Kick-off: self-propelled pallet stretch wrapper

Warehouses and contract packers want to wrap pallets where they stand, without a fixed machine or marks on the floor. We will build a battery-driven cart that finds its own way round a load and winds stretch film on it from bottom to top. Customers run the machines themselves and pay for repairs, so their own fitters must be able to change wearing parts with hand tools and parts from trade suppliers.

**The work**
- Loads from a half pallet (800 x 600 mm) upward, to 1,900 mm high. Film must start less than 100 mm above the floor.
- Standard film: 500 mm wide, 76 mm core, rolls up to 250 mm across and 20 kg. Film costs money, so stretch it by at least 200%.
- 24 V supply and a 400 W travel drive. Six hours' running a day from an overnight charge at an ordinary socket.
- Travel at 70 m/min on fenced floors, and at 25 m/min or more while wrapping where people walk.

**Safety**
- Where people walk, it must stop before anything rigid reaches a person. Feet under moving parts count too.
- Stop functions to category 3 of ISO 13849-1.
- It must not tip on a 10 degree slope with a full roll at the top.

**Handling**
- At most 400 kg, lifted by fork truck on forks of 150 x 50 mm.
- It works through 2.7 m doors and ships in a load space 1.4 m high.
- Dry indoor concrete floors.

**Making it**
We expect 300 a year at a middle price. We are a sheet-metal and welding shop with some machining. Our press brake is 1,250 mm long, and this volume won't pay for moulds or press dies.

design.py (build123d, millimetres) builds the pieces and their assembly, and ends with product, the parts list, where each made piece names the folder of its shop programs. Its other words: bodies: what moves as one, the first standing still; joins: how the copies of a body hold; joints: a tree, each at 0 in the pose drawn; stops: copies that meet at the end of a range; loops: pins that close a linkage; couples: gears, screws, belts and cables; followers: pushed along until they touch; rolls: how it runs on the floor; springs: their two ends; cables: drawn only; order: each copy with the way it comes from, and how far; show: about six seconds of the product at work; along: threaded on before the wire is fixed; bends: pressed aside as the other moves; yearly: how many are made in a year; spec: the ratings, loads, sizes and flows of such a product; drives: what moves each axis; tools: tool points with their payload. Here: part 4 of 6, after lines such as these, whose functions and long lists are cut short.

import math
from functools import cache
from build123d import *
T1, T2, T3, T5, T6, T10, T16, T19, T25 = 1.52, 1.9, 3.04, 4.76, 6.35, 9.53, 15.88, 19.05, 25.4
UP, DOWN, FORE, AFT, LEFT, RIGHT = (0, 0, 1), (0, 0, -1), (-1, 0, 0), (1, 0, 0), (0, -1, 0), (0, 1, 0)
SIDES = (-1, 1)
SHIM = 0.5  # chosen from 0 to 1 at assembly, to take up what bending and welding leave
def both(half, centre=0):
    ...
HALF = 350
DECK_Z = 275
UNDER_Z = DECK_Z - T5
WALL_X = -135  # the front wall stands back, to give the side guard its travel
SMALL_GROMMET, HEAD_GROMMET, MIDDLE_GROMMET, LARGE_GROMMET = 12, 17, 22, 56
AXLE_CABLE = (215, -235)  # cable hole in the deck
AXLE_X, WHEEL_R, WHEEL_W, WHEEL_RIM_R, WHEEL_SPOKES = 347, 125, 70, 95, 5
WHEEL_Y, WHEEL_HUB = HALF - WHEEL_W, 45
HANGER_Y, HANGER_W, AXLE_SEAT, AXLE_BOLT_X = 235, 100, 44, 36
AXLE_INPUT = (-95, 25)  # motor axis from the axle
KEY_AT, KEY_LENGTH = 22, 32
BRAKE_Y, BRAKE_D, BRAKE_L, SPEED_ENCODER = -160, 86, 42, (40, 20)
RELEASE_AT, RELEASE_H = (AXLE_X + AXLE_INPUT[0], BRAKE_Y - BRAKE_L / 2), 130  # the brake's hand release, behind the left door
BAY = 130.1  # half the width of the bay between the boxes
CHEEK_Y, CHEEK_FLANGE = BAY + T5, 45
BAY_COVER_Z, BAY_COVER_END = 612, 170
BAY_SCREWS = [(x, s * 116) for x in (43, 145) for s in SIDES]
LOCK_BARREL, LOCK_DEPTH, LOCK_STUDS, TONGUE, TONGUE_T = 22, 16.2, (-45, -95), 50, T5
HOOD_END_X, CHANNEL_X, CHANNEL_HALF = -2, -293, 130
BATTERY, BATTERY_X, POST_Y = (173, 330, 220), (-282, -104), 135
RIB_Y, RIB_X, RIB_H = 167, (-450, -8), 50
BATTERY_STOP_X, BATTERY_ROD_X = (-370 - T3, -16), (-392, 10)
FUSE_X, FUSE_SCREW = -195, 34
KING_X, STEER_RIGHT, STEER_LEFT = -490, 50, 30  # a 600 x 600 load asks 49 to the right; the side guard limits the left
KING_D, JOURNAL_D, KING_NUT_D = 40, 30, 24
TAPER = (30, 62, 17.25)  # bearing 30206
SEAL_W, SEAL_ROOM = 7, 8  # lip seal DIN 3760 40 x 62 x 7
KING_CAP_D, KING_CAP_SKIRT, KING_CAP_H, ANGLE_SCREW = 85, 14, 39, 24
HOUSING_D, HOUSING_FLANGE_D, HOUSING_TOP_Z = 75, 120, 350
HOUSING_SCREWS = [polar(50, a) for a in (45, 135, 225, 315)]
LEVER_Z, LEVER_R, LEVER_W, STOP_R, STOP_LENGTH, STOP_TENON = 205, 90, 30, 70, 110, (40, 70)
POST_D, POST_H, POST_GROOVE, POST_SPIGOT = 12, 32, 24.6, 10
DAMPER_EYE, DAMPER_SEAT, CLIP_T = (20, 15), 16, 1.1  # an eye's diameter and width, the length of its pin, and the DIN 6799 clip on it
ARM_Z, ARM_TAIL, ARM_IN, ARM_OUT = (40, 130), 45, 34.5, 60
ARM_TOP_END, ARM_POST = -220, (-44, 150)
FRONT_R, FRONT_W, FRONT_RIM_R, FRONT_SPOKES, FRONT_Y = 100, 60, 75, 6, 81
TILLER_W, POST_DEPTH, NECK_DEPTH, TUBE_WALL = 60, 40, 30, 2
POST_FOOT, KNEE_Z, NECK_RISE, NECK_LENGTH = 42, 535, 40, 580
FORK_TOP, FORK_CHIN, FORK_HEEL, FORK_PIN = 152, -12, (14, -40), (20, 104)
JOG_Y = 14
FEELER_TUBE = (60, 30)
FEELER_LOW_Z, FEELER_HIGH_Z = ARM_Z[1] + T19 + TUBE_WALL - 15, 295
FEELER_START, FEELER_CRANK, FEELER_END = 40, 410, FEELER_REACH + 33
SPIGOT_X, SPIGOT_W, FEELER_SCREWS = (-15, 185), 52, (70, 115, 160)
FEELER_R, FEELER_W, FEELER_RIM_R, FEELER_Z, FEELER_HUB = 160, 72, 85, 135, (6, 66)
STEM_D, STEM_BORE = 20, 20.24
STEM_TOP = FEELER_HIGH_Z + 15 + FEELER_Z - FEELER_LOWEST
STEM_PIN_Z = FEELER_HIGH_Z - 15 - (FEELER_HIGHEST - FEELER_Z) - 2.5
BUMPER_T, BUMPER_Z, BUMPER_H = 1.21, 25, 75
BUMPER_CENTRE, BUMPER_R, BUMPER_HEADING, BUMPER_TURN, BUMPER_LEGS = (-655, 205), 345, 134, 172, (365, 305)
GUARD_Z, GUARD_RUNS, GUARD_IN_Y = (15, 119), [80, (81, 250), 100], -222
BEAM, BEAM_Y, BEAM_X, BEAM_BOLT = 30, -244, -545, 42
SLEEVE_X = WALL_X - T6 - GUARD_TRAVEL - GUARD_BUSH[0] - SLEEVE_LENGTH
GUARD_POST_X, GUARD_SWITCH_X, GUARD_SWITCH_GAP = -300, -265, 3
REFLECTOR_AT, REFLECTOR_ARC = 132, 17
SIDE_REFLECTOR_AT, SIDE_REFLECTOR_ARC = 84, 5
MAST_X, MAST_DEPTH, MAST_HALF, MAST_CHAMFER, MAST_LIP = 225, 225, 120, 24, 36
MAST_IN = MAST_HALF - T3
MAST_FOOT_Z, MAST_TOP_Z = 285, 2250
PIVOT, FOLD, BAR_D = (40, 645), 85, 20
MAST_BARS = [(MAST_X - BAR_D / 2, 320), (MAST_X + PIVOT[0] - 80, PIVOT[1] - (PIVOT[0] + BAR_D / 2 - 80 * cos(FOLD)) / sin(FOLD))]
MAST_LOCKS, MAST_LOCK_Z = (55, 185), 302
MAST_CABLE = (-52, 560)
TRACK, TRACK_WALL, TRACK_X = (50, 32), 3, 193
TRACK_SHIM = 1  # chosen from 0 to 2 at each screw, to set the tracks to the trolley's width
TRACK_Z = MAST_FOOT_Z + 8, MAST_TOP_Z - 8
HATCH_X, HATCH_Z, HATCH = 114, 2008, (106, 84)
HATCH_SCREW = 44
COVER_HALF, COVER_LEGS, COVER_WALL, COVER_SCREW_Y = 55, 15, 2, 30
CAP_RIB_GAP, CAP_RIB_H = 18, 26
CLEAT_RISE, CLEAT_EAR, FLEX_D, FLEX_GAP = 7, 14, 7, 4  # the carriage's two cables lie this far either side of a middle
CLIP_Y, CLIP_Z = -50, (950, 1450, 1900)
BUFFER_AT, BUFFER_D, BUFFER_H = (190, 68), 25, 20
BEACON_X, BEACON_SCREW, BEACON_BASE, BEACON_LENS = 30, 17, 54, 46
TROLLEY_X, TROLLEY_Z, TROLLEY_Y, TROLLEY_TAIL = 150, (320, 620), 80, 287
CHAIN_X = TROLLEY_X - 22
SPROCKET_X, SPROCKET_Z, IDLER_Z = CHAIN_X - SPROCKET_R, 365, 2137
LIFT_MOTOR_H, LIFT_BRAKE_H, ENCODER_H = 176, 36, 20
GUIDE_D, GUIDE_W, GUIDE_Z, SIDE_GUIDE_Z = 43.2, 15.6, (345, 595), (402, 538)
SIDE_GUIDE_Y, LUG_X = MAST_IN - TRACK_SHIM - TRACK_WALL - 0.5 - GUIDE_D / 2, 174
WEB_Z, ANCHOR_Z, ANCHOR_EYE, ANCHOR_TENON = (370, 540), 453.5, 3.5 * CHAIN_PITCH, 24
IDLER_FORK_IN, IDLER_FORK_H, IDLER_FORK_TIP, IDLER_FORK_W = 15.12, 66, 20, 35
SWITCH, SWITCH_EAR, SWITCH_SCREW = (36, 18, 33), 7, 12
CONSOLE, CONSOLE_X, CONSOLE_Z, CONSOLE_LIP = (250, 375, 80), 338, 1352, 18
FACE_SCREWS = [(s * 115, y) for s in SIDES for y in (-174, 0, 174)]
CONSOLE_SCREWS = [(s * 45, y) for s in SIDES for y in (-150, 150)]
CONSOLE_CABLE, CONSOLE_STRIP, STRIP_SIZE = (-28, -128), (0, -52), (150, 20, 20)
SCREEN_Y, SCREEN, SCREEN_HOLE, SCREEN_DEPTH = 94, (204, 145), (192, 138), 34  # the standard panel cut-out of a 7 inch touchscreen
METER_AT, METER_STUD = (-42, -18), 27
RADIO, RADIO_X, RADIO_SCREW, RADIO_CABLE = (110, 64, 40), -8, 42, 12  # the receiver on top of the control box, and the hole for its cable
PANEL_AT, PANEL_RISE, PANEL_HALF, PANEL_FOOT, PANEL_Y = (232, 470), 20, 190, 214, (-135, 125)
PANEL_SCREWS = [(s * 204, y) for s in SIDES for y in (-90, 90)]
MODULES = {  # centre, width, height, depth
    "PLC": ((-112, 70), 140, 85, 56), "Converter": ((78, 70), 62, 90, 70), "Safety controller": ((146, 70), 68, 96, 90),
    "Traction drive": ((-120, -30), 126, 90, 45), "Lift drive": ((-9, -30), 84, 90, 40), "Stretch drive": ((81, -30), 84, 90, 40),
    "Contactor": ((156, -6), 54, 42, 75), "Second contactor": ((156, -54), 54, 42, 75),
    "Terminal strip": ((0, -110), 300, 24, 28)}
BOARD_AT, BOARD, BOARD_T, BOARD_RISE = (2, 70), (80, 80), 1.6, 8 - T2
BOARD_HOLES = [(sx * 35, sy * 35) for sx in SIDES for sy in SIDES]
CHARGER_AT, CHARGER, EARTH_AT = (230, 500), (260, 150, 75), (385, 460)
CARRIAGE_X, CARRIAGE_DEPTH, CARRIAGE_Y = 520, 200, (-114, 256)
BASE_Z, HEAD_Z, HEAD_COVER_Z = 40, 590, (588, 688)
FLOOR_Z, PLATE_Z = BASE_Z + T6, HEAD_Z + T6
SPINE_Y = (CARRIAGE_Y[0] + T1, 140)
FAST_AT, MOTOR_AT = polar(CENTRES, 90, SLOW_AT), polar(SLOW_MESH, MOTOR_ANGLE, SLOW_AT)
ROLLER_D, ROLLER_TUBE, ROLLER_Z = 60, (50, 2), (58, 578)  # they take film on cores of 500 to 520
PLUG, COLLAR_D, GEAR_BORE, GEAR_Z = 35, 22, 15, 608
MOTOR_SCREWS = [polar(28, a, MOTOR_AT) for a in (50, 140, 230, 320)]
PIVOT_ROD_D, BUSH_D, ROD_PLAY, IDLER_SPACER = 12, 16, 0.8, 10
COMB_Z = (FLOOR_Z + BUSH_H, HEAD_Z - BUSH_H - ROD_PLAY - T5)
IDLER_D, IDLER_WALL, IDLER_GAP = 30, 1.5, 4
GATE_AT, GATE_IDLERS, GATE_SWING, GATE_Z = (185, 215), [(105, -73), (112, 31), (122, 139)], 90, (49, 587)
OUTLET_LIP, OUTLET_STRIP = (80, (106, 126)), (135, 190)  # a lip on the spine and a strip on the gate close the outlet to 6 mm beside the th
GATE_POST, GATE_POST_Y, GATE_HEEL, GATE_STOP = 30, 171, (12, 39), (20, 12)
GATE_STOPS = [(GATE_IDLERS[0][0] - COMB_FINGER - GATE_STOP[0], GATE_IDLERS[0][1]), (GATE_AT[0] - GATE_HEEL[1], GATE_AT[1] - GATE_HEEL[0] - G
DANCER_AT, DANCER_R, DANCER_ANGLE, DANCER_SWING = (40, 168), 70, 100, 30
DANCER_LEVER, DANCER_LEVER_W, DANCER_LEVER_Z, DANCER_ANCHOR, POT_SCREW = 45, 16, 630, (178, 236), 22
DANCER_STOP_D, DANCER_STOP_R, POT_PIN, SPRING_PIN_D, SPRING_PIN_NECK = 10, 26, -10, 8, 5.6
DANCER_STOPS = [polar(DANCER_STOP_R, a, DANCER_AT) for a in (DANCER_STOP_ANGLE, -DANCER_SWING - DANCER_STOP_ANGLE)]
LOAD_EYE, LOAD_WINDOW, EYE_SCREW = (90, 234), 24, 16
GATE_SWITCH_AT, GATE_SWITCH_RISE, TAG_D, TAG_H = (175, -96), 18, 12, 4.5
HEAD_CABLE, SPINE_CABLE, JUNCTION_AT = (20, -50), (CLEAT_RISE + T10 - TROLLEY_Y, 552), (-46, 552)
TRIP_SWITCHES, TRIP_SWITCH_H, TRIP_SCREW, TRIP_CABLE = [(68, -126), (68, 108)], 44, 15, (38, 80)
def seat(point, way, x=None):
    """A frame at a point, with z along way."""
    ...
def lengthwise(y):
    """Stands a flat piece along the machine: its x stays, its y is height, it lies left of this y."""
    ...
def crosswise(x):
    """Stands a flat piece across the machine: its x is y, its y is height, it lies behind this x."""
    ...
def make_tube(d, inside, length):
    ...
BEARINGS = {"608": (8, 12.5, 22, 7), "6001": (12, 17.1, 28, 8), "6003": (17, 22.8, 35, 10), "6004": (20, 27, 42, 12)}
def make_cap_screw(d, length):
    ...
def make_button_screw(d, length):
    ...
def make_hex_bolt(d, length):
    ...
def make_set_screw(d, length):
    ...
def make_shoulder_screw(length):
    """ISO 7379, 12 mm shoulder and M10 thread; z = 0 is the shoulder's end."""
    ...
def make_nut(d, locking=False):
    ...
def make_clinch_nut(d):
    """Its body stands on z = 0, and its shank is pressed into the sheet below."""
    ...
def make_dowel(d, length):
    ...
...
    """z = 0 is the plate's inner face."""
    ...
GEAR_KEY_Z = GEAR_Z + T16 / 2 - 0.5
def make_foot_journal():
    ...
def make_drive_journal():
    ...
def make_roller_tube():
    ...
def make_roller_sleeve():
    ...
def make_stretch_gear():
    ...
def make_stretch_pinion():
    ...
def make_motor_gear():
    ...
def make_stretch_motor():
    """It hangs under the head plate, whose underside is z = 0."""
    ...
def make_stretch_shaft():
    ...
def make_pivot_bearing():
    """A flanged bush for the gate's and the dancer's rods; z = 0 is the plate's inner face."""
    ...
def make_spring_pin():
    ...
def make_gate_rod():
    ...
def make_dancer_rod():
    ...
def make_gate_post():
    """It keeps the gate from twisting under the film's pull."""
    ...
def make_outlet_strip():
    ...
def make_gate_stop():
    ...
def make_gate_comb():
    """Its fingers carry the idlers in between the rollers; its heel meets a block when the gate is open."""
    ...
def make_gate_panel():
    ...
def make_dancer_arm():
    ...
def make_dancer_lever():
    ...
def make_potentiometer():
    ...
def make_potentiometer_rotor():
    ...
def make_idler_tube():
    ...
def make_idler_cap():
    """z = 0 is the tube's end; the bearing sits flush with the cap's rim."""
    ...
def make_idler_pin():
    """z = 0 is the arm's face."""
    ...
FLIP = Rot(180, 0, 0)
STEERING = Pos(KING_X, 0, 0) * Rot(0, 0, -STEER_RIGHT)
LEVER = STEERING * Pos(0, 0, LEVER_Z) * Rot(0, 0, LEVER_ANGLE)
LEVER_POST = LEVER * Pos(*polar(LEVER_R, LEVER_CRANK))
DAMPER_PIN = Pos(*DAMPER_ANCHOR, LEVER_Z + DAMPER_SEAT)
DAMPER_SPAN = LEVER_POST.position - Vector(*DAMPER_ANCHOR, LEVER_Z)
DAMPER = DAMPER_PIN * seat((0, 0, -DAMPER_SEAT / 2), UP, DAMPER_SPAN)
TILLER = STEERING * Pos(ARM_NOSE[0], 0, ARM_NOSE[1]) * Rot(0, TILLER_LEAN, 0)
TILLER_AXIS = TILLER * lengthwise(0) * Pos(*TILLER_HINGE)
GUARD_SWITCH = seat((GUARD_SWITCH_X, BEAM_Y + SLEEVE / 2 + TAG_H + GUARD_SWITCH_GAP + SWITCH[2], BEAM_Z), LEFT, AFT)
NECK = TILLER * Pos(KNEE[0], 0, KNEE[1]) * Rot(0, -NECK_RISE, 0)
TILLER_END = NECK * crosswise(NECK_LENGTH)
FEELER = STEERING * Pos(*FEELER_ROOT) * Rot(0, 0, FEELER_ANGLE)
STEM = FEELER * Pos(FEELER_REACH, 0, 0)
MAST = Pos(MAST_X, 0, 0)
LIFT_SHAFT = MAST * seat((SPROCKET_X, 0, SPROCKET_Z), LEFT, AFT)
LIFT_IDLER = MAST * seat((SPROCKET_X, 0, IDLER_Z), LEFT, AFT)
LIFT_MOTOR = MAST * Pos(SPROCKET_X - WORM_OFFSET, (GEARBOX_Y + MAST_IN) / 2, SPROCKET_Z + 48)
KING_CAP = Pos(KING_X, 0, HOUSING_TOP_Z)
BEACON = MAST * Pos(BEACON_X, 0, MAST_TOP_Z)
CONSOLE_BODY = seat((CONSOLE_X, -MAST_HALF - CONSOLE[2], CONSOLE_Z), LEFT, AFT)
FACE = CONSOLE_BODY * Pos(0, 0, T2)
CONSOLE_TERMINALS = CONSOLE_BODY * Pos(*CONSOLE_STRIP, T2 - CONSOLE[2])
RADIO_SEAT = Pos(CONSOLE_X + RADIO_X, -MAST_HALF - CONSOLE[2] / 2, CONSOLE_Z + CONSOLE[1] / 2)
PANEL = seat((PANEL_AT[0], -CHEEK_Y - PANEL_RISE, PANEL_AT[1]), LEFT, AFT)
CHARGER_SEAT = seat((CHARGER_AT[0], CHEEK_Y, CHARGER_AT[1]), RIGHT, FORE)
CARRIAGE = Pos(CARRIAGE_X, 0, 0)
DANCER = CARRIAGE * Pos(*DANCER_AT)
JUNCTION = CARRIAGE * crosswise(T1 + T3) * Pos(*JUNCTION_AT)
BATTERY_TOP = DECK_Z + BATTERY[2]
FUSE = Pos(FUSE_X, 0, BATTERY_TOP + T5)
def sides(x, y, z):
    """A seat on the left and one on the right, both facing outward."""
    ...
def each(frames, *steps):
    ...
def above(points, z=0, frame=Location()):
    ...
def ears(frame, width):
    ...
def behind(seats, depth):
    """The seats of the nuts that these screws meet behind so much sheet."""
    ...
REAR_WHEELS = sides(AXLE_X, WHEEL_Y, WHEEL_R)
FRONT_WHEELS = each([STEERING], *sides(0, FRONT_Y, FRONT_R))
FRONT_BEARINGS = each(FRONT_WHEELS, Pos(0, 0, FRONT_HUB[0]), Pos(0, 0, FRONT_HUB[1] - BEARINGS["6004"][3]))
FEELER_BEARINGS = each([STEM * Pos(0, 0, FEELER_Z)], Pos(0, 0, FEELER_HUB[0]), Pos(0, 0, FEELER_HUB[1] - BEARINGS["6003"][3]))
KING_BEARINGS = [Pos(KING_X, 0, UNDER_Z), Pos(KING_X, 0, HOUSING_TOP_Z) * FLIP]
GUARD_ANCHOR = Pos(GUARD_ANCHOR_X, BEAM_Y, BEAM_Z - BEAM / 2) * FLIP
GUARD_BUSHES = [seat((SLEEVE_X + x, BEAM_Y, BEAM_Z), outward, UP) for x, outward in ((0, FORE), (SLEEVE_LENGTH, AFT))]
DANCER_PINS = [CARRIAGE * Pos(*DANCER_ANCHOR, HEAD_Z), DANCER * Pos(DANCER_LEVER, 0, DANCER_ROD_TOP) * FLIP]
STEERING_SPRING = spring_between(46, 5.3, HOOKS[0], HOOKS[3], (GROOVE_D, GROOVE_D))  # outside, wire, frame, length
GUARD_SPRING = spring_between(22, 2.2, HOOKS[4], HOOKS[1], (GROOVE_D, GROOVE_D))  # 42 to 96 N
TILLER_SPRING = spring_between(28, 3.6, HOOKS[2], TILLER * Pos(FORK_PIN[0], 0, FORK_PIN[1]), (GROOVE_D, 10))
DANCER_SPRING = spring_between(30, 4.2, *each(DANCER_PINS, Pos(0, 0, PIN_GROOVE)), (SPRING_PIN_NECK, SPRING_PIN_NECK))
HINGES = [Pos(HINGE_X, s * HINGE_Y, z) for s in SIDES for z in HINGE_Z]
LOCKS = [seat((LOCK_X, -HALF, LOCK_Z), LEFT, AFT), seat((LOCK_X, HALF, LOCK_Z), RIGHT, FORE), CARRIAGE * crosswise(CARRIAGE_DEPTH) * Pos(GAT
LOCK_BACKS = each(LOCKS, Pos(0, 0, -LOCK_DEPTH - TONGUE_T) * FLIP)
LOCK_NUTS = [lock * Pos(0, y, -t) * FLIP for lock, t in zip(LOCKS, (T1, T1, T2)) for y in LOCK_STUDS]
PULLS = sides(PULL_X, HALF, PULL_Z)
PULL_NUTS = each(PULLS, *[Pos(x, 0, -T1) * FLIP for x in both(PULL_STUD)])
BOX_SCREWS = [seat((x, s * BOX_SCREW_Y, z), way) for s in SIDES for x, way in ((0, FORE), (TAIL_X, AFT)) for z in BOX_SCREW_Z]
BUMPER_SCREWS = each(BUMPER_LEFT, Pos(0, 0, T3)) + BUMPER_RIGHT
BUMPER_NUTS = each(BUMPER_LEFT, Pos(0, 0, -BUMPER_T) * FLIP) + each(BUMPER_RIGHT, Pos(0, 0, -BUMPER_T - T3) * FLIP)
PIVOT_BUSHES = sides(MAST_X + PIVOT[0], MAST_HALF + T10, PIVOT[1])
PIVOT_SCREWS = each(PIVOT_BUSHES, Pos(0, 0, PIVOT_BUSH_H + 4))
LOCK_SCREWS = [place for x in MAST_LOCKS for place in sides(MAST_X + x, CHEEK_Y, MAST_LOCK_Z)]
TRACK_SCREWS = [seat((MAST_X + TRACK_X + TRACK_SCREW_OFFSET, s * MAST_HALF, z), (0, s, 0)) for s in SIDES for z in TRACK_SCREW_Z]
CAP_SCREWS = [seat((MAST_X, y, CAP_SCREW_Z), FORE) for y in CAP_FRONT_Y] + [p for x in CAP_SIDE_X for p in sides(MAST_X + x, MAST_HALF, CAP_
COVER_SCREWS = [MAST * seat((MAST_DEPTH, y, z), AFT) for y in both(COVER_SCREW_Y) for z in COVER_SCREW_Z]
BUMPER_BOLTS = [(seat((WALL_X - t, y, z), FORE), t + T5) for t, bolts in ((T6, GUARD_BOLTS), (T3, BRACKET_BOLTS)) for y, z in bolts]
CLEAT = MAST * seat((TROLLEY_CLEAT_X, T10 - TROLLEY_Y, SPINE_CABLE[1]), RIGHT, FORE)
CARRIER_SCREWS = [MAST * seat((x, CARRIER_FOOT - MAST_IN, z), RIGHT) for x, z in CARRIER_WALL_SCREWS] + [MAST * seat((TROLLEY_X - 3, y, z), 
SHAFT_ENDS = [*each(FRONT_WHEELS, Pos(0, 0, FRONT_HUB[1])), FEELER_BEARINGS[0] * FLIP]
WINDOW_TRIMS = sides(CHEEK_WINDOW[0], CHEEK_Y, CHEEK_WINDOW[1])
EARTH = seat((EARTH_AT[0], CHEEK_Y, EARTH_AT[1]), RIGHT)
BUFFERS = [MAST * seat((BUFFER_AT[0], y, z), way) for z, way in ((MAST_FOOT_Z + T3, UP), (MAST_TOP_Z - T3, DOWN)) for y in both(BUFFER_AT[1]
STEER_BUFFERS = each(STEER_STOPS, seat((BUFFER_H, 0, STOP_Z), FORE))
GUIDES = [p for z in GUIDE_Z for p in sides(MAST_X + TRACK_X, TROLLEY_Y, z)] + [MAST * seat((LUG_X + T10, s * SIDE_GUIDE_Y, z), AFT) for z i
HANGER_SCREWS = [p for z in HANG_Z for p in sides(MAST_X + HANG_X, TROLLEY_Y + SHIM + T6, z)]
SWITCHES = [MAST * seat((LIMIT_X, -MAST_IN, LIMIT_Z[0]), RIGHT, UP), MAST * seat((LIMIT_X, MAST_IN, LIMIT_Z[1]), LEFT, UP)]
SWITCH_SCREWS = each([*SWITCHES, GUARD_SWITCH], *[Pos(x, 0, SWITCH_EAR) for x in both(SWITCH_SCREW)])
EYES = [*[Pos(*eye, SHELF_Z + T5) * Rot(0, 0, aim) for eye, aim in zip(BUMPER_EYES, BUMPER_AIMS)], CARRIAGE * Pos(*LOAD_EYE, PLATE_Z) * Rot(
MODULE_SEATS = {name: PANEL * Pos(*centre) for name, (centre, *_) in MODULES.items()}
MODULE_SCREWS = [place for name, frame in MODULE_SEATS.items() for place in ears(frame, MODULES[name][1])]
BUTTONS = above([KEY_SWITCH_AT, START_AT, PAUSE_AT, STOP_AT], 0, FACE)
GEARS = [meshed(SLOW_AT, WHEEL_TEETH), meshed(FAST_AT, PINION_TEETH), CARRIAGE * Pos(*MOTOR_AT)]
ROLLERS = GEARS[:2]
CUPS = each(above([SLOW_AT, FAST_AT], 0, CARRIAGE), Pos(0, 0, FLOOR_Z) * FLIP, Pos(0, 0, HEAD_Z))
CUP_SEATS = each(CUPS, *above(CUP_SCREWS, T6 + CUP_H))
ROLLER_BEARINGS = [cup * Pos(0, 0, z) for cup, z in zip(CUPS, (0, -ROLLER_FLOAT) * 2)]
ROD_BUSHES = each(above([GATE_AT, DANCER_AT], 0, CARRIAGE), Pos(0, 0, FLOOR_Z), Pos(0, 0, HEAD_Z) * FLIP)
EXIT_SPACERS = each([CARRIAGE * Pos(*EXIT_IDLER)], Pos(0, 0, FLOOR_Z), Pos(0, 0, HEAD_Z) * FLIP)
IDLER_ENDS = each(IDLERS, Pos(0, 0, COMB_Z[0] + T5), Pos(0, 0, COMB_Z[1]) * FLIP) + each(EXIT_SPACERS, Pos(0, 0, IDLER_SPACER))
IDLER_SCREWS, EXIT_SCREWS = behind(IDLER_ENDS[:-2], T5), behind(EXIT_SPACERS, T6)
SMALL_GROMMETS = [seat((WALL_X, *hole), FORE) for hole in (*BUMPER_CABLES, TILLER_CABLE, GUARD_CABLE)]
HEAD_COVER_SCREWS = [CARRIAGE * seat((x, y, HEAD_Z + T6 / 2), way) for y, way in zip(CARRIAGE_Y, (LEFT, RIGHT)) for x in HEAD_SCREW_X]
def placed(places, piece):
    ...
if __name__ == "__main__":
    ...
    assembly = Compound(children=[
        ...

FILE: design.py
        Pos(0, -BAY, 0) * make_left_cheek(),  # Left cheek-1
        Pos(0, BAY, 0) * make_right_cheek(),  # Right cheek-1
        *placed([seat((x, -CHEEK_Y, z), RIGHT) for x, z in MAST_BARS], make_mast_bar()),  # Mast stop bar
        *placed([Pos(0, y, BAY_COVER_Z - T1 - T5) for _, y in BAY_SCREWS[:2]], make_bay_ledge()),  # Bay ledge
        *placed([lengthwise(y) * Pos(0, DECK_Z) for y in (-RIB_Y, RIB_Y + T5)], make_deck_rib()),  # Deck rib
        *placed([seat((x, 0, DECK_Z), AFT, UP) for x in BATTERY_STOP_X], make_battery_stop()),  # Battery stop
        *placed(each(HOOD_SCREWS, Pos(0, 0, -T1 - 0.15)), make_hood_tab()),  # Hood tab
        *placed(SMALL_GROMMETS, make_grommet(SMALL_GROMMET, T5)),  # Small grommet
        Pos(*AXLE_CABLE, DECK_Z) * make_grommet(LARGE_GROMMET, T5),  # Deck grommet-1
        *placed(WINDOW_TRIMS, make_window_trim()),  # Window trim
        *placed([Pos(x, 0, DECK_Z) for x in BATTERY_ROD_X], make_rod_foot()),  # Rod foot

        Pos(AXLE_X, 0, WHEEL_R) * make_transaxle_case(),  # Transaxle case-1
        seat((AXLE_X + AXLE_INPUT[0], 30, WHEEL_R + AXLE_INPUT[1]), LEFT) * make_traction_motor(),  # Traction motor-1
        seat((AXLE_X + AXLE_INPUT[0], BRAKE_Y, WHEEL_R + AXLE_INPUT[1]), LEFT, AFT) * make_traction_brake(),  # Traction brake-1
        seat((AXLE_X + AXLE_INPUT[0], BRAKE_Y - BRAKE_L, WHEEL_R + AXLE_INPUT[1]), LEFT) * make_tube(SPEED_ENCODER[0], 0, SPEED_ENCODER[1]),  # Traction encoder-1
        Pos(*RELEASE_AT, WHEEL_R + AXLE_INPUT[1] + BRAKE_D / 2) * make_release_lever(),  # Brake release lever-1
        *placed(REAR_WHEELS, make_half_shaft()),  # Half shaft
        *placed([Pos(AXLE_X, y, WHEEL_R - AXLE_SEAT / 2 - T10) for y in both(HANGER_Y)], make_axle_clamp()),  # Axle clamp
        *placed([Pos(x, y, WHEEL_R - AXLE_SEAT / 2 - T10) * FLIP for y in both(HANGER_Y) for x in both(AXLE_BOLT_X, AXLE_X)], make_cap_screw(10, 30)),  # Axle bolt
        *placed(each(REAR_WHEELS, seat((6.5, 0, KEY_AT), AFT, UP)), make_key(6, KEY_LENGTH)),  # Wheel key
        *placed(REAR_WHEELS, make_rear_wheel()),  # Rear wheel
        *placed(REAR_WHEELS, make_solid_tyre(WHEEL_R, WHEEL_RIM_R, WHEEL_W)),  # Rear tyre
        *placed(each(REAR_WHEELS, Pos(0, 0, WHEEL_HUB)), make_tube(30, 17, 3)),  # Wheel washer
        *placed(each(REAR_WHEELS, Pos(0, 0, WHEEL_HUB + 3)), make_nut(16, True)),  # Wheel nut

        Pos(KING_X, 0, DECK_Z) * make_kingpin_housing(),  # Kingpin housing-1
        *placed(each(above(HOUSING_SCREWS, UNDER_Z, Pos(KING_X, 0)), FLIP), make_button_screw(8, 16)),  # Housing screw
        *placed(KING_BEARINGS, make_taper_cup()),  # Kingpin bearing cup
        *placed(KING_BEARINGS, make_taper_cone()),  # Kingpin bearing cone
        STEERING * make_kingpin(),  # Kingpin-1
        Pos(KING_X, 0, HOUSING_TOP_Z) * make_tube(44, 25, 4),  # Kingpin washer-1
        Pos(KING_X, 0, HOUSING_TOP_Z + 4) * make_nut(KING_NUT_D),  # Kingpin nut, thread lock-1
        Pos(KING_X, 0, HOUSING_TOP_Z + 16) * make_nut(KING_NUT_D),  # Kingpin jam nut-1
        Pos(KING_X, 0, UNDER_Z - SEAL_ROOM) * make_tube(TAPER[1], KING_D, SEAL_W),  # Kingpin seal-1
        Pos(KING_X, 0, KING_TOP_Z) * make_tube(20, 0, 6),  # Steering magnet-1
        KING_CAP * Rot(0, 0, -90) * make_kingpin_cap(),  # Kingpin cap-1
        KING_CAP * seat((0, -HOUSING_D / 2 - 6, -KING_CAP_SKIRT / 2), LEFT) * make_set_screw(5, 6),  # Kingpin cap set screw-1
        KING_CAP * Pos(0, 0, KING_CAP_H) * make_angle_sensor(),  # Steering angle sensor-1
        *placed([KING_CAP * Pos(x, 0, KING_CAP_H + 3) for x in both(ANGLE_SCREW)], make_cap_screw(4, 10)),  # Angle sensor screw
        LEVER * Pos(0, 0, -T10) * make_steering_lever(),  # Steering lever-1
        LEVER * Pos(-STOP_R - BUFFER_D / 2 - 1, 0) * make_lever_block(),  # Lever block-1
        LEVER_POST * make_lever_post(),  # Lever post-1
        DAMPER * make_damper_tube(),  # Damper tube-1
        DAMPER * Pos(DAMPER_SPAN.length, 0) * make_damper_rod(),  # Damper rod-1
        LEVER_POST * Pos(0, 0, DAMPER_SEAT) * make_e_clip(),  # Damper clip-1
        DAMPER_PIN * FLIP * make_shoulder_screw(DAMPER_SEAT),  # Damper pin-1
        STEERING_SPRING[2] * make_spring(*STEERING_SPRING[:2], STEERING_SPRING[3]),  # Steering spring-1
        STEERING * Pos(0, 0, ARM_Z[1] - T10) * make_arm_top(),  # Arm top-1
        STEERING * lengthwise(-POST_GROOVE) * Pos(*ARM_POST) * make_spring_lug(),  # Spring lug-1
        STEERING * lengthwise(-ARM_IN) * make_left_arm_cheek(),  # Left arm cheek-1
        STEERING * lengthwise(ARM_IN + T10) * make_right_arm_cheek(),  # Right arm cheek-1
        *placed([STEERING * lengthwise(y) for y in (-ARM_IN - T10, ARM_OUT - T3)], make_arm_rim()),  # Arm rim
        STEERING * lengthwise(T3 - ARM_OUT) * make_left_arm_cover(),  # Left arm cover-1
        STEERING * lengthwise(ARM_OUT) * make_right_arm_cover(),  # Right arm cover-1
        STEERING * lengthwise(ARM_IN + T10) * Pos(*TILLER_STOP) * make_tiller_stop(),  # Tiller stop-1
        STEERING * lengthwise(0) * Pos(0, FRONT_R) * make_front_axle(),  # Front axle-1
        *placed(FRONT_WHEELS, make_front_wheel()),  # Front wheel
        *placed(FRONT_WHEELS, make_solid_tyre(FRONT_R, FRONT_RIM_R, FRONT_W)),  # Front tyre
        *placed(FRONT_BEARINGS, make_outer_ring("6004")),  # Front bearing outer ring
        *placed(FRONT_BEARINGS, make_inner_ring("6004")),  # Front bearing inner ring
        *placed(each(FRONT_BEARINGS[::2], Pos(0, 0, BEARINGS["6004"][3])), make_front_wheel_spacer()),  # Front wheel spacer
        *placed(SHAFT_ENDS, make_tube(24, 8.4, 2)),  # End washer
        *placed(each(SHAFT_ENDS, Pos(0, 0, 2)), make_button_screw(8, 16)),  # End screw, thread lock

        *placed([TILLER * lengthwise(y) for y in (T3 - FORK_HALF, FORK_HALF)], make_tiller_cheek()),  # Tiller cheek
        TILLER * seat((-POST_DEPTH - T3, 0, FORK_CHIN), AFT, UP) * make_tiller_front_plate(),  # Tiller front plate-1
        TILLER_AXIS * make_tiller_bush(),  # Tiller bush-1
        TILLER * Pos(KNEE[0], 0, POST_FOOT) * Rot(0, -90, 0) * make_tiller_post(),  # Tiller post-1
        NECK * make_tiller_neck(),  # Tiller neck-1
        TILLER_END * make_tiller_cap(),  # Tiller cap-1
        *placed([NECK * Pos(NECK_LENGTH, -TILLER_W / 2, 0) * FLIP, NECK * Pos(NECK_LENGTH, TILLER_W / 2, 0)], make_tiller_grip()),  # Tiller grip
        *placed([TILLER_END * Pos(y, 0) for y in both(JOG_Y)], make_button(16, JOG_HEAD)),  # Travel button
        NECK * seat((NECK_LENGTH - T16 / 2, 0, -NECK_DEPTH / 2), DOWN) * make_button_screw(4, 8),  # Tiller cap screw-1
        TILLER * lengthwise(0) * Pos(*FORK_PIN) * make_spring_bar(),  # Spring bar-1
        *placed(each([TILLER], *sides(FORK_PIN[0], FORK_HALF, FORK_PIN[1])), make_button_screw(5, 10)),  # Spring bar screw
        TILLER_AXIS * Pos(0, 0, ARM_IN) * FLIP * make_shoulder_screw(80),  # Tiller pin-1
        TILLER_SPRING[2] * make_spring(*TILLER_SPRING[:2], TILLER_SPRING[3]),  # Tiller spring-1

        FEELER * Pos(0, 0, ARM_Z[1]) * make_feeler_spigot(),  # Feeler spigot-1
        FEELER * Pos(FEELER_START, 0, FEELER_LOW_Z) * make_feeler_root(),  # Feeler arm root-1
        FEELER * Pos(FEELER_CRANK, 0, FEELER_LOW_Z) * Rot(0, -45, 0) * make_feeler_riser(),  # Feeler arm riser-1
        FEELER * Pos(FEELER_KNEE, 0, FEELER_HIGH_Z) * make_feeler_tip(),  # Feeler arm tip-1
        STEM * Pos(0, 0, FEELER_BLOCK_Z) * make_feeler_block(),  # Feeler block-1
        *placed([FEELER * Pos(x, 0, FEELER_LOW_Z + FEELER_TUBE[1] / 2) for x in FEELER_SCREWS], make_button_screw(8, 16)),  # Feeler arm screw
        STEM * make_feeler_stem(),  # Feeler stem-1
        STEM * seat((0, -15, STEM_PIN_Z), RIGHT) * make_dowel(5, 30),  # Stem pin-1
        STEM * Pos(0, 0, STEM_TOP) * make_feeler_knob(),  # Feeler knob-1
        STEM * seat((STEM_D / 2 + 30, 0, FEELER_BLOCK_Z + T25 / 2), AFT) * make_hex_bolt(8, 30),  # Stem clamp screw-1
        STEM * Pos(0, 0, FEELER_Z) * make_feeler_rim(),  # Feeler rim-1
        STEM * Pos(0, 0, FEELER_Z) * make_feeler_tyre(),  # Feeler tyre-1
        *placed(FEELER_BEARINGS, make_outer_ring("6003")),  # Feeler bearing outer ring
        *placed(FEELER_BEARINGS, make_inner_ring("6003")),  # Feeler bearing inner ring
        FEELER_BEARINGS[0] * Pos(0, 0, BEARINGS["6003"][3]) * make_feeler_wheel_spacer(),  # Feeler wheel spacer-1

        Pos(0, 0, BUMPER_Z) * make_bumper_hoop(),  # Bumper hoop-1
        Pos(*BUMPER_CENTRE, BUMPER_Z + 2) * make_reflector(REFLECTOR_AT, REFLECTOR_ARC),  # Bumper reflector-1
        Pos(*BUMPER_CENTRE, BUMPER_Z + 2) * make_reflector(SIDE_REFLECTOR_AT, SIDE_REFLECTOR_ARC),  # Side reflector-1
        Pos(0, 0, GUARD_Z[0]) * make_guard_wall(),  # Guard wall-1
        Pos(0, 0, GUARD_Z[1] - T3) * make_guard_top(),  # Guard top-1
        Pos(SLEEVE_X, BEAM_Y, BEAM_Z) * make_guard_sleeve(),  # Guard sleeve-1
        *placed(GUARD_BUSHES, make_guard_bush()),  # Guard bush
        GUARD_ANCHOR * make_spring_anchor(),  # Spring anchor-1
        GUARD_SPRING[2] * make_spring(*GUARD_SPRING[:2], GUARD_SPRING[3]),  # Guard spring-1
        GUARD_SWITCH * make_proximity_switch(),  # Guard safety switch-1
        GUARD_SWITCH * Pos(0, 0, SWITCH[2] + GUARD_SWITCH_GAP) * make_tube(TAG_D, 0, TAG_H),  # Guard tag-1
        Pos(BEAM_X, BEAM_Y, BEAM_Z) * make_guard_beam(),  # Guard beam-1
        crosswise(WALL_X - T6) * Pos(BEAM_Y, BEAM_Z) * make_guard_flange(),  # Guard flange-1
        Pos(0, 0, BUMPER_Z) * make_bumper_bracket(),  # Bumper bracket-1
        *placed([place for place, _ in BUMPER_BOLTS], make_cap_screw(8, 25)),  # Bumper bolt
        *placed([place * Pos(0, 0, -grip) * FLIP for place, grip in BUMPER_BOLTS], make_nut(8, True)),  # Bumper nut
        *placed(BUMPER_SCREWS, make_button_screw(6, 16)),  # Hoop screw
        *placed(BUMPER_NUTS, make_nut(6, True)),  # Hoop nut

        MAST * make_lower_mast(),  # Lower mast-1
        MAST * make_upper_mast(),  # Upper mast-1
        MAST * Pos(0, 0, MAST_FOOT_Z) * make_mast_foot(),  # Mast foot-1
        *placed([MAST * lengthwise(y) * Pos(0, PIVOT[1]) for y in (-MAST_HALF, MAST_HALF + T10)], make_pivot_pad()),  # Pivot pad
        *placed([MAST * lengthwise(y) * Pos(0, MAST_LOCK_Z) for y in (-MAST_HALF, MAST_HALF + T10)], make_lock_pad()),  # Lock pad
        *placed(PIVOT_BUSHES, make_pivot_bush()),  # Pivot bush
        *placed(PIVOT_SCREWS, make_cap_screw(10, 20)),  # Pivot screw, thread lock
        *placed(LOCK_SCREWS, make_cap_screw(10, 16)),  # Mast lock screw
        *placed(each(LOCK_SCREWS, Pos(0, 0, MAST_HALF + T10 - CHEEK_Y)), make_tube(24, 10.5, SHIM)),  # Mast shim
        MAST * lengthwise(MAST_HALF + T5) * make_gearbox_plate(),  # Gearbox plate-1
        *placed([MAST * Pos(TRACK_X, TRACK_SHIM - MAST_IN, TRACK_Z[0]), MAST * Pos(TRACK_X, MAST_IN - TRACK_SHIM, TRACK_Z[1]) * FLIP], make_guide_track()),  # Guide track
        *placed(behind(TRACK_SCREWS, T3), make_tube(20, 6.4, TRACK_SHIM)),  # Track shim
        *placed(TRACK_SCREWS, make_button_screw(6, 12)),  # Track screw
        *placed(behind(TRACK_SCREWS, T3 + TRACK_SHIM + TRACK_WALL), make_clinch_nut(6)),  # Track nut
        MAST * Pos(0, 0, MAST_TOP_Z) * FLIP * make_mast_cap(),  # Mast cap-1
        *placed(CAP_SCREWS, make_button_screw(6, 10)),  # Cap screw
        *placed(behind(CAP_SCREWS, 2 * T3), make_clinch_nut(6)),  # Mast cap nut
        *placed([MAST * crosswise(SPROCKET_X + x) * Pos(0, MAST_TOP_Z - T3) for x in (-CAP_RIB_GAP - T5, CAP_RIB_GAP)], make_cap_rib()),  # Cap rib
        MAST * Pos(MAST_DEPTH, 0, MAST_FOOT_Z) * Rot(0, 0, 90) * make_mast_cover(),  # Mast cover-1
        *placed([MAST * Pos(MAST_DEPTH - 6, s * COVER_HALF) * Rot(0, 0, 90 - 90 * s) for s in SIDES], make_brush_strip()),  # Brush strip
        *placed(COVER_SCREWS, make_button_screw(6, 10)),  # Mast cover screw
        *placed(behind(COVER_SCREWS, COVER_WALL + T3), make_clinch_nut(6)),  # Mast cover nut
        MAST * lengthwise(-MAST_HALF) * Pos(HATCH_X, HATCH_Z) * make_access_plate(),  # Access plate-1
        *placed([MAST * seat((x, -MAST_HALF - T3, HATCH_Z), LEFT) for x in both(HATCH_SCREW, HATCH_X)], make_button_screw(3, 6)),  # Access plate screw
        MAST * seat((0, *MAST_CABLE), FORE) * make_grommet(LARGE_GROMMET, T3),  # Mast grommet-1
        CONSOLE_BODY * Pos(*CONSOLE_CABLE, -CONSOLE[2]) * make_grommet(MIDDLE_GROMMET, T3),  # Control box grommet-1
        MAST * make_cable_carrier(),  # Cable carrier-1
        MAST * Pos(TROLLEY_X, 0) * make_carrier_end(),  # Cable carrier end-1
        *placed(CARRIER_SCREWS, make_cap_screw(4, 8)),  # Carrier screw
        CLEAT * make_cable_cleat(),  # Cable cleat-1
        CLEAT * Pos(0, CLEAT_EAR, 3) * make_button_screw(3, 6),  # Cleat screw-1
        *placed([MAST * seat((T3, CLIP_Y, z), AFT, UP) for z in CLIP_Z], make_cable_clip()),  # Cable clip
        *placed(BUFFERS + STEER_BUFFERS, make_buffer()),  # Buffer
        BEACON * make_beacon_base(),  # Beacon base-1
        BEACON * Pos(0, 0, BEACON_BASE) * make_tube(52, 0, BEACON_LENS),  # Beacon lens-1
        BEACON * Pos(0, 0, BEACON_BASE + BEACON_LENS) * make_beacon_sounder(),  # Beacon sounder-1
        *placed([BEACON * Pos(0, y, -T3) * FLIP for y in both(BEACON_SCREW)], make_button_screw(4, 8)),  # Beacon screw

        MAST * Pos(SPROCKET_X, 0, SPROCKET_Z) * make_lift_gearbox(),  # Lift gearbox-1
        LIFT_MOTOR * make_lift_motor(),  # Lift motor-1
        LIFT_MOTOR * Pos(0, 0, LIFT_MOTOR_H) * make_tube(72, 0, LIFT_BRAKE_H),  # Lift brake-1
        LIFT_MOTOR * Pos(0, 0, LIFT_MOTOR_H + LIFT_BRAKE_H) * make_tube(56, 0, ENCODER_H),  # Lift encoder-1
        LIFT_SHAFT * make_lift_shaft(),  # Lift shaft-1
        *placed([MAST * seat((x, MAST_HALF + T5, z), RIGHT) for x, z in GEARBOX_SCREWS], make_button_screw(8, 20)),  # Gearbox screw
        LIFT_SHAFT * seat((5.5, 0, 9), AFT, UP) * make_key(6, 28),  # Sprocket key-1
        LIFT_SHAFT * make_drive_sprocket(),  # Drive sprocket-1
        LIFT_SHAFT * seat((21.5, 0, 17), AFT) * make_set_screw(6, 10),  # Sprocket set screw-1
        LIFT_SHAFT * make_lift_chain(),  # Lift chain-1
        LIFT_IDLER * make_idler_sprocket(),  # Idler sprocket-1
        *placed([LIFT_IDLER * Pos(0, 0, z) for z in (-8, 0)], make_outer_ring("6001")),  # Sprocket bearing outer ring
        *placed([LIFT_IDLER * Pos(0, 0, z) for z in (-8, 0)], make_inner_ring("6001")),  # Sprocket bearing inner ring
        *placed([LIFT_IDLER * Pos(0, 0, z) for z in (-IDLER_FORK_IN, 8)], make_idler_spacer()),  # Sprocket spacer
        MAST * Pos(SPROCKET_X, 0, IDLER_Z) * make_idler_fork(),  # Tensioner fork-1
        LIFT_IDLER * Pos(0, 0, -IDLER_FORK_IN) * make_shoulder_screw(35),  # Sprocket pin-1
        LIFT_IDLER * Pos(0, 0, -IDLER_FORK_IN - T5) * FLIP * make_nut(10, True),  # Sprocket pin nut-1
        MAST * Pos(SPROCKET_X, 0, MAST_TOP_Z) * make_hex_bolt(10, 60),  # Tension bolt-1
        MAST * Pos(SPROCKET_X, 0, MAST_TOP_Z - T3) * FLIP * make_nut(10, True),  # Tension collar nut-1
        MAST * Pos(SPROCKET_X, 0, IDLER_Z + IDLER_FORK_H + T5) * make_nut(10),  # Tension jam nut-1
        MAST * Pos(SPROCKET_X, 0, IDLER_Z + IDLER_FORK_H) * FLIP * make_nut(10),  # Fork nut-1
        *placed([MAST * lengthwise(y) for y in (T10 - TROLLEY_Y, TROLLEY_Y)], make_trolley_arm()),  # Trolley arm
        MAST * crosswise(TROLLEY_X) * make_trolley_web(),  # Trolley web-1
        *placed([MAST * crosswise(LUG_X) * Pos(s * SIDE_GUIDE_Y, z) * Rot(0, 0, 90 - 90 * s) for z in SIDE_GUIDE_Z for s in SIDES], make_roller_lug()),  # Roller lug
        *placed(each(GUIDES, Pos(0, 0, 0.2)), make_guide_roller()),  # Guide roller
        *placed(GUIDES, make_shoulder_screw(16)),  # Roller stud
        MAST * lengthwise(T10 / 2) * Pos(CHAIN_X, ANCHOR_Z) * make_chain_anchor(),  # Chain anchor-1
        *placed([MAST * lengthwise(0) * Pos(CHAIN_X, ANCHOR_Z + s * ANCHOR_EYE) * Rot(0, 0, 90 - 90 * s) for s in SIDES], make_connecting_link()),  # Connecting link

        CONSOLE_BODY * make_console_body(),  # Control box-1
        CONSOLE_BODY * seat((0, T2 - CONSOLE[1] / 2, 0), LEFT, DOWN) * make_console_end(),  # Control box end-1
        CONSOLE_BODY * seat((0, CONSOLE[1] / 2 - T2, 0), RIGHT, DOWN) * make_console_top(),  # Control box top-1
        RADIO_SEAT * make_radio_receiver(),  # Radio receiver-1
        *placed([RADIO_SEAT * Pos(x, 0, -T2) * FLIP for x in both(RADIO_SCREW)], make_button_screw(4, 8)),  # Radio screw
        *placed(above(CONSOLE_SCREWS, T2 - CONSOLE[2], CONSOLE_BODY), make_button_screw(6, 10)),  # Control box screw
        *placed(behind(above(CONSOLE_SCREWS, -CONSOLE[2], CONSOLE_BODY), T3), make_clinch_nut(6)),  # Control box nut
        CONSOLE_TERMINALS * make_module(*STRIP_SIZE, screw=3),  # Control box terminals-1
        *placed(ears(CONSOLE_TERMINALS, STRIP_SIZE[0]), make_cap_screw(3, 8)),  # Terminal screw
        FACE * make_console_face(),  # Control face-1
        *placed(above(FACE_SCREWS, 0, FACE), make_button_screw(4, 8)),  # Face screw
        *placed(behind(above(FACE_SCREWS, 0, CONSOLE_BODY), T2), make_clinch_nut(4)),  # Face nut
        FACE * Pos(0, SCREEN_Y) * make_touchscreen(),  # Touchscreen-1
        FACE * Pos(-83, SCREEN_Y, 4) * make_flat(166, 98, 1.5),  # Screen glass-1
        FACE * Pos(0, SCREEN_Y) * make_screen_strap(),  # Screen strap-1
        *placed([FACE * Pos(0, y, -SCREEN_DEPTH - T1) * FLIP for y in both(45, SCREEN_Y)], make_button_screw(4, 8)),  # Screen screw
        FACE * Pos(*METER_AT) * make_battery_meter(),  # Battery meter-1

        *placed([FACE * Pos(x, METER_AT[1], -T2) * FLIP for x in both(METER_STUD, METER_AT[0])], make_nut(3, True)),  # Meter nut
        BUTTONS[0] * make_key_switch(),  # Key switch-1
        BUTTONS[1] * make_button(22, PUSH_HEAD),  # Start button-1
        BUTTONS[2] * make_button(22, PUSH_HEAD),  # Pause button-1
        BUTTONS[3] * make_button(22, MUSHROOM_HEAD),  # Emergency stop button-1
        *placed(each(BUTTONS, Pos(0, 0, -T2) * FLIP), make_nut(22)),  # Button nut
        *placed(SWITCHES, make_proximity_switch()),  # Proximity switch
        *placed(SWITCH_SCREWS, make_cap_screw(3, 10)),  # Switch screw
        CARRIAGE * Pos(*GATE_SWITCH_AT, PLATE_Z + GATE_SWITCH_RISE + SWITCH_EAR) * FLIP * make_proximity_switch(),  # Gate safety switch-1
        CARRIAGE * Pos(*GATE_SWITCH_AT, COMB_Z[1]) * make_tube(TAG_D, 0, TAG_H),  # Gate tag-1
        *placed(above(GATE_SWITCH_SCREWS, PLATE_Z, CARRIAGE), make_tube(6, 3.2, GATE_SWITCH_RISE)),  # Gate switch spacer
        *placed(above(GATE_SWITCH_SCREWS, PLATE_Z + GATE_SWITCH_RISE + SWITCH_EAR, CARRIAGE), make_cap_screw(3, 30)),  # Gate switch screw
        *placed(EYES[:2], make_photocell()),  # Bumper photocell
        EYES[2] * make_photocell(),  # Load photocell-1
        *placed(each(EYES, *[Pos(0, y, 3) for y in both(EYE_SCREW)]), make_cap_screw(4, 8)),  # Photocell screw

        PANEL * make_electrical_plate(),  # Electrical plate-1
        *placed(above(PANEL_SCREWS, T2 - PANEL_RISE, PANEL), make_button_screw(5, 8)),  # Plate screw
        MODULE_SEATS["PLC"] * make_module(*MODULES["PLC"][1:]),  # PLC-1
        MODULE_SEATS["Converter"] * make_module(*MODULES["Converter"][1:]),  # Converter-1
        MODULE_SEATS["Traction drive"] * make_module(*MODULES["Traction drive"][1:], fins=True),  # Traction drive-1
        MODULE_SEATS["Lift drive"] * make_module(*MODULES["Lift drive"][1:], fins=True),  # Lift drive-1
        MODULE_SEATS["Stretch drive"] * make_module(*MODULES["Stretch drive"][1:], fins=True),  # Stretch drive-1
        MODULE_SEATS["Contactor"] * make_module(*MODULES["Contactor"][1:]),  # Contactor-1
        MODULE_SEATS["Second contactor"] * make_module(*MODULES["Second contactor"][1:]),  # Second contactor-1
        MODULE_SEATS["Safety controller"] * make_module(*MODULES["Safety controller"][1:]),  # Safety controller-1
        MODULE_SEATS["Terminal strip"] * make_module(*MODULES["Terminal strip"][1:]),  # Terminal strip-1
        *placed(MODULE_SCREWS, make_cap_screw(4, 8)),  # Module screw
        *placed(behind(MODULE_SCREWS, 3 + T2), make_clinch_nut(4)),  # Module nut
        *placed(above(BOARD_HOLES, -T2, PANEL * Pos(*BOARD_AT)), make_tube(4.2, 3, 8)),  # Board standoff
        PANEL * Pos(*BOARD_AT, BOARD_RISE) * make_relay_board(),  # Relay board-1
        *placed(above(BOARD_HOLES, BOARD_RISE + BOARD_T, PANEL * Pos(*BOARD_AT)), make_button_screw(3, 6)),  # Board screw
        CHARGER_SEAT * make_charger(),  # Charger-1
        EARTH * make_tube(10, 5.3, 1.2),  # Earth lug-1
        EARTH * Pos(0, 0, 1.2) * make_button_screw(5, 6),  # Earth screw-1
        *placed(ears(CHARGER_SEAT, CHARGER[0]), make_cap_screw(4, 8)),  # Charger screw
        *placed([Pos(x, 0, DECK_Z) for x in BATTERY_X], make_battery()),  # Battery
        *placed([Pos(x, 0, DECK_Z + 240.5) for x in BATTERY_ROD_X], make_threaded_rod(8, 240)),  # Battery rod
        *placed([Pos(x, 0, z) for z in (DECK_Z + T10, BATTERY_TOP + T5) for x in BATTERY_ROD_X], make_nut(8, True)),  # Battery nut
        Pos(0, 0, BATTERY_TOP) * make_battery_clamp(),  # Battery clamp-1
        FUSE * make_module(2 * FUSE_SCREW + 10, 22, 22, screw=3),  # Main fuse-1
        *placed(ears(FUSE, 2 * FUSE_SCREW + 10), make_button_screw(3, 6)),  # Fuse screw

        Location() * make_left_box(),  # Left box-1
        Location() * make_right_box(),  # Right box-1
        *placed(BOX_SCREWS, make_button_screw(5, 8)),  # Box screw
        *placed([lengthwise(y) * Pos(T1, 470) for y in (LOCK_DEPTH - 0.1 - HALF, HALF - LOCK_DEPTH + 0.1 + T3)], make_door_jamb()),  # Door jamb
        lengthwise(-HALF) * make_left_door(),  # Left door-1
        lengthwise(HALF) * make_right_door(),  # Right door-1
        *placed(HINGES, make_hinge_pin()),  # Hinge pin
        *placed(HINGES, make_hinge_socket()),  # Hinge socket
        *placed(LOCKS, make_lock_case()),  # Lock case
        *placed(LOCKS, make_lock_handle()),  # Lock handle
        *placed(LOCKS, make_lock_cylinder()),  # Lock cylinder
        LOCKS[0] * make_spare_key(),  # Spare key-1
        *placed(LOCK_NUTS, make_nut(4, True)),  # Lock nut
        *placed([lock * Pos(0, 0, -LOCK_DEPTH - TONGUE_T) * Rot(0, 0, turn) for lock, turn in zip(LOCKS, (180, 0, 90))], make_lock_tongue()),  # Lock tongue
        *placed(LOCK_BACKS, make_tube(20, 5.3, 1.5)),  # Tongue washer
        *placed(each(LOCK_BACKS, Pos(0, 0, 1.5)), make_button_screw(5, 10)),  # Tongue screw
        ISOLATOR_SEAT * make_isolator(),  # Isolator-1
        ISOLATOR_SEAT * Pos(0, 0, 12) * make_isolator_knob(),  # Isolator knob-1
        *placed(above(ISOLATOR_SCREWS, 8, ISOLATOR_SEAT), make_button_screw(3, 12)),  # Isolator screw
        *placed(behind(above(ISOLATOR_SCREWS, 0, ISOLATOR_SEAT), T1), make_clinch_nut(3)),  # Isolator nut
        Pos(0, 0, BAY_COVER_Z - T1) * make_bay_cover(),  # Bay cover-1
        *placed(above(BAY_SCREWS, BAY_COVER_Z), make_button_screw(5, 8)),  # Bay cover screw
        Location() * make_hood_skirt(),  # Hood skirt-1
        HOOD_TOP * make_hood_top(),  # Hood top-1
        *placed([lengthwise(-CHANNEL_HALF), lengthwise(CHANNEL_HALF + T1)], make_hood_gusset()),  # Hood gusset
        *placed(PULLS, make_hood_pull()),  # Hood pull
        *placed(PULL_NUTS, make_nut(4, True)),  # Pull nut
        *placed(HOOD_SCREWS, make_button_screw(5, 8)),  # Hood screw

        CARRIAGE * Pos(0, 0, BASE_Z) * make_carriage_base(),  # Carriage base-1
        CARRIAGE * make_carriage_spine(),  # Carriage spine-1
        *placed(above(BLOCK_AT, HEAD_Z - T10, CARRIAGE), make_corner_block()),  # Corner block
        *placed([CARRIAGE * lengthwise(y) for y in (-TROLLEY_Y - SHIM, TROLLEY_Y + SHIM + T6)], make_carriage_lug()),  # Carriage lug
        *placed(HANGER_SCREWS, make_cap_screw(10, 16)),  # Carriage screw
        *placed(each(HANGER_SCREWS, Pos(0, 0, -T6 - SHIM)), make_tube(24, 10.5, SHIM)),  # Carriage shim
        CARRIAGE * Pos(0, 0, HEAD_Z) * make_carriage_head(),  # Carriage head-1
        *placed(above(HEAD_SCREWS, PLATE_Z, CARRIAGE), make_cap_screw(6, 16)),  # Head screw
        *placed(above(HEAD_DOWELS, HEAD_Z - T10, CARRIAGE), make_dowel(5, 16)),  # Head dowel
        CARRIAGE * Pos(0, 0, HEAD_COVER_Z[1]) * FLIP * make_head_cover(),  # Head cover-1
        *placed(HEAD_COVER_SCREWS, make_button_screw(4, 8)),  # Head cover screw
        CARRIAGE * Pos(*HEAD_CABLE, PLATE_Z) * make_grommet(HEAD_GROMMET, T6),  # Head grommet-1
        CARRIAGE * seat((TRIP_CABLE[0], SPINE_Y[0], TRIP_CABLE[1]), LEFT) * make_grommet(SMALL_GROMMET, T3),  # Spine grommet-1
        JUNCTION * make_module(76, 50, 28, screw=3),  # Carriage plug box-1
        *placed(ears(JUNCTION, 76), make_button_screw(3, 6)),  # Plug box screw
        *placed(CUPS, make_bearing_cup()),  # Bearing cup
        *placed(CUP_SEATS, make_button_screw(5, 12)),  # Cup screw
        *placed(ROLLER_BEARINGS, make_outer_ring("6003")),  # Roller bearing outer ring
        *placed(ROLLER_BEARINGS, make_inner_ring("6003")),  # Roller bearing inner ring
        *placed(each(ROLLER_BEARINGS[1::2], Pos(0, 0, BEARINGS["6003"][3])), make_wave_washer()),  # Wave washer
        *placed(each(ROLLERS, Pos(0, 0, ROLLER_Z[0])), make_roller_tube()),  # Roller tube
        *placed(each(ROLLERS, Pos(0, 0, ROLLER_Z[0])), make_roller_sleeve()),  # Roller sleeve
        *placed(each(ROLLERS, Pos(0, 0, ROLLER_Z[0]) * FLIP), make_foot_journal()),  # Foot journal
        *placed(each(ROLLERS, Pos(0, 0, ROLLER_Z[1])), make_drive_journal()),  # Drive journal
        CARRIAGE * Pos(*MOTOR_AT, HEAD_Z) * make_stretch_motor(),  # Stretch motor-1
        GEARS[2] * Pos(0, 0, HEAD_Z) * make_stretch_shaft(),  # Stretch motor shaft-1
        *placed(above(MOTOR_SCREWS, PLATE_Z, CARRIAGE), make_cap_screw(5, 16)),  # Stretch motor screw
        *placed(each(GEARS, seat((GEAR_BORE / 2 - 3, 0, GEAR_KEY_Z), AFT, UP)), make_key(5, 12)),  # Gear key
        GEARS[0] * Pos(0, 0, GEAR_Z) * make_stretch_gear(),  # Stretch gear-1
        GEARS[1] * Pos(0, 0, GEAR_Z) * make_stretch_pinion(),  # Stretch pinion-1
        GEARS[2] * Pos(0, 0, GEAR_Z) * make_motor_gear(),  # Motor gear-1
        *placed(each(GEARS, Pos(0, 0, GEAR_Z + T16)), make_tube(20, 5.3, 1.5)),  # Gear washer
        *placed(each(GEARS, Pos(0, 0, GEAR_Z + T16 + 1.5)), make_button_screw(5, 10)),  # Gear screw, thread lock
        *placed(ROD_BUSHES, make_pivot_bearing()),  # Rod bush
        CARRIAGE * Pos(*GATE_AT, BASE_Z) * make_gate_rod(),  # Gate rod-1
        *placed([CARRIAGE * Pos(0, 0, z) for z in COMB_Z], make_gate_comb()),  # Gate comb
        CARRIAGE * make_gate_panel(),  # Gate panel-1
        CARRIAGE * Pos(CARRIAGE_DEPTH - T2 - GATE_POST / 2, GATE_POST_Y, COMB_Z[0] + T5) * Rot(0, -90, 0) * make_gate_post(),  # Gate post-1
        CARRIAGE * seat((sum(OUTLET_STRIP) / 2, GATE_POST_Y - GATE_POST / 2, COMB_Z[0] + T5), LEFT, UP) * make_outlet_strip(),  # Outlet strip-1
        *placed(above(GATE_STOPS, FLOOR_Z, CARRIAGE), make_gate_stop()),  # Gate stop
        DANCER * Pos(0, 0, BASE_Z) * make_dancer_rod(),  # Dancer rod-1
        *placed([DANCER * Pos(0, 0, z) * Rot(0, 0, DANCER_ANGLE) for z in COMB_Z], make_dancer_arm()),  # Dancer arm
        DANCER * Pos(0, 0, DANCER_LEVER_Z) * make_dancer_lever(),  # Dancer lever-1
        DANCER * seat((0, -14, DANCER_LEVER_Z + T10 / 2), RIGHT) * make_dowel(4, 28),  # Lever pin-1
        *placed(above(DANCER_STOPS, HEAD_Z, CARRIAGE), make_dowel(DANCER_STOP_D, 50)),  # Dancer stop
        *placed(DANCER_PINS, make_spring_pin()),  # Spring pin
        DANCER_SPRING[2] * make_spring(*DANCER_SPRING[:2], DANCER_SPRING[3]),  # Dancer spring-1
        DANCER * Pos(0, 0, PLATE_Z) * make_potentiometer(),  # Potentiometer-1
        DANCER * Pos(0, 0, PLATE_Z) * make_potentiometer_rotor(),  # Potentiometer rotor-1
        *placed([DANCER * Pos(0, y, PLATE_Z + 3) for y in both(POT_SCREW)], make_cap_screw(4, 8)),  # Potentiometer screw
        *placed(each(IDLER_ENDS[::2], Pos(0, 0, IDLER_GAP)), make_idler_tube()),  # Idler tube
        *placed(each(IDLER_ENDS, Pos(0, 0, IDLER_GAP)), make_idler_cap()),  # Idler cap
        *placed(each(IDLER_ENDS, Pos(0, 0, IDLER_GAP - 2)), make_outer_ring("608")),  # Idler bearing outer ring
        *placed(each(IDLER_ENDS, Pos(0, 0, IDLER_GAP - 2)), make_inner_ring("608")),  # Idler bearing inner ring
        *placed(IDLER_ENDS, make_idler_pin()),  # Idler pin
        *placed(IDLER_SCREWS, make_button_screw(5, 12)),  # Idler screw
        *placed(EXIT_SPACERS, make_tube(12, 5.3, IDLER_SPACER)),  # Exit idler spacer
        *placed(EXIT_SCREWS, make_button_screw(5, 25)),  # Exit idler screw
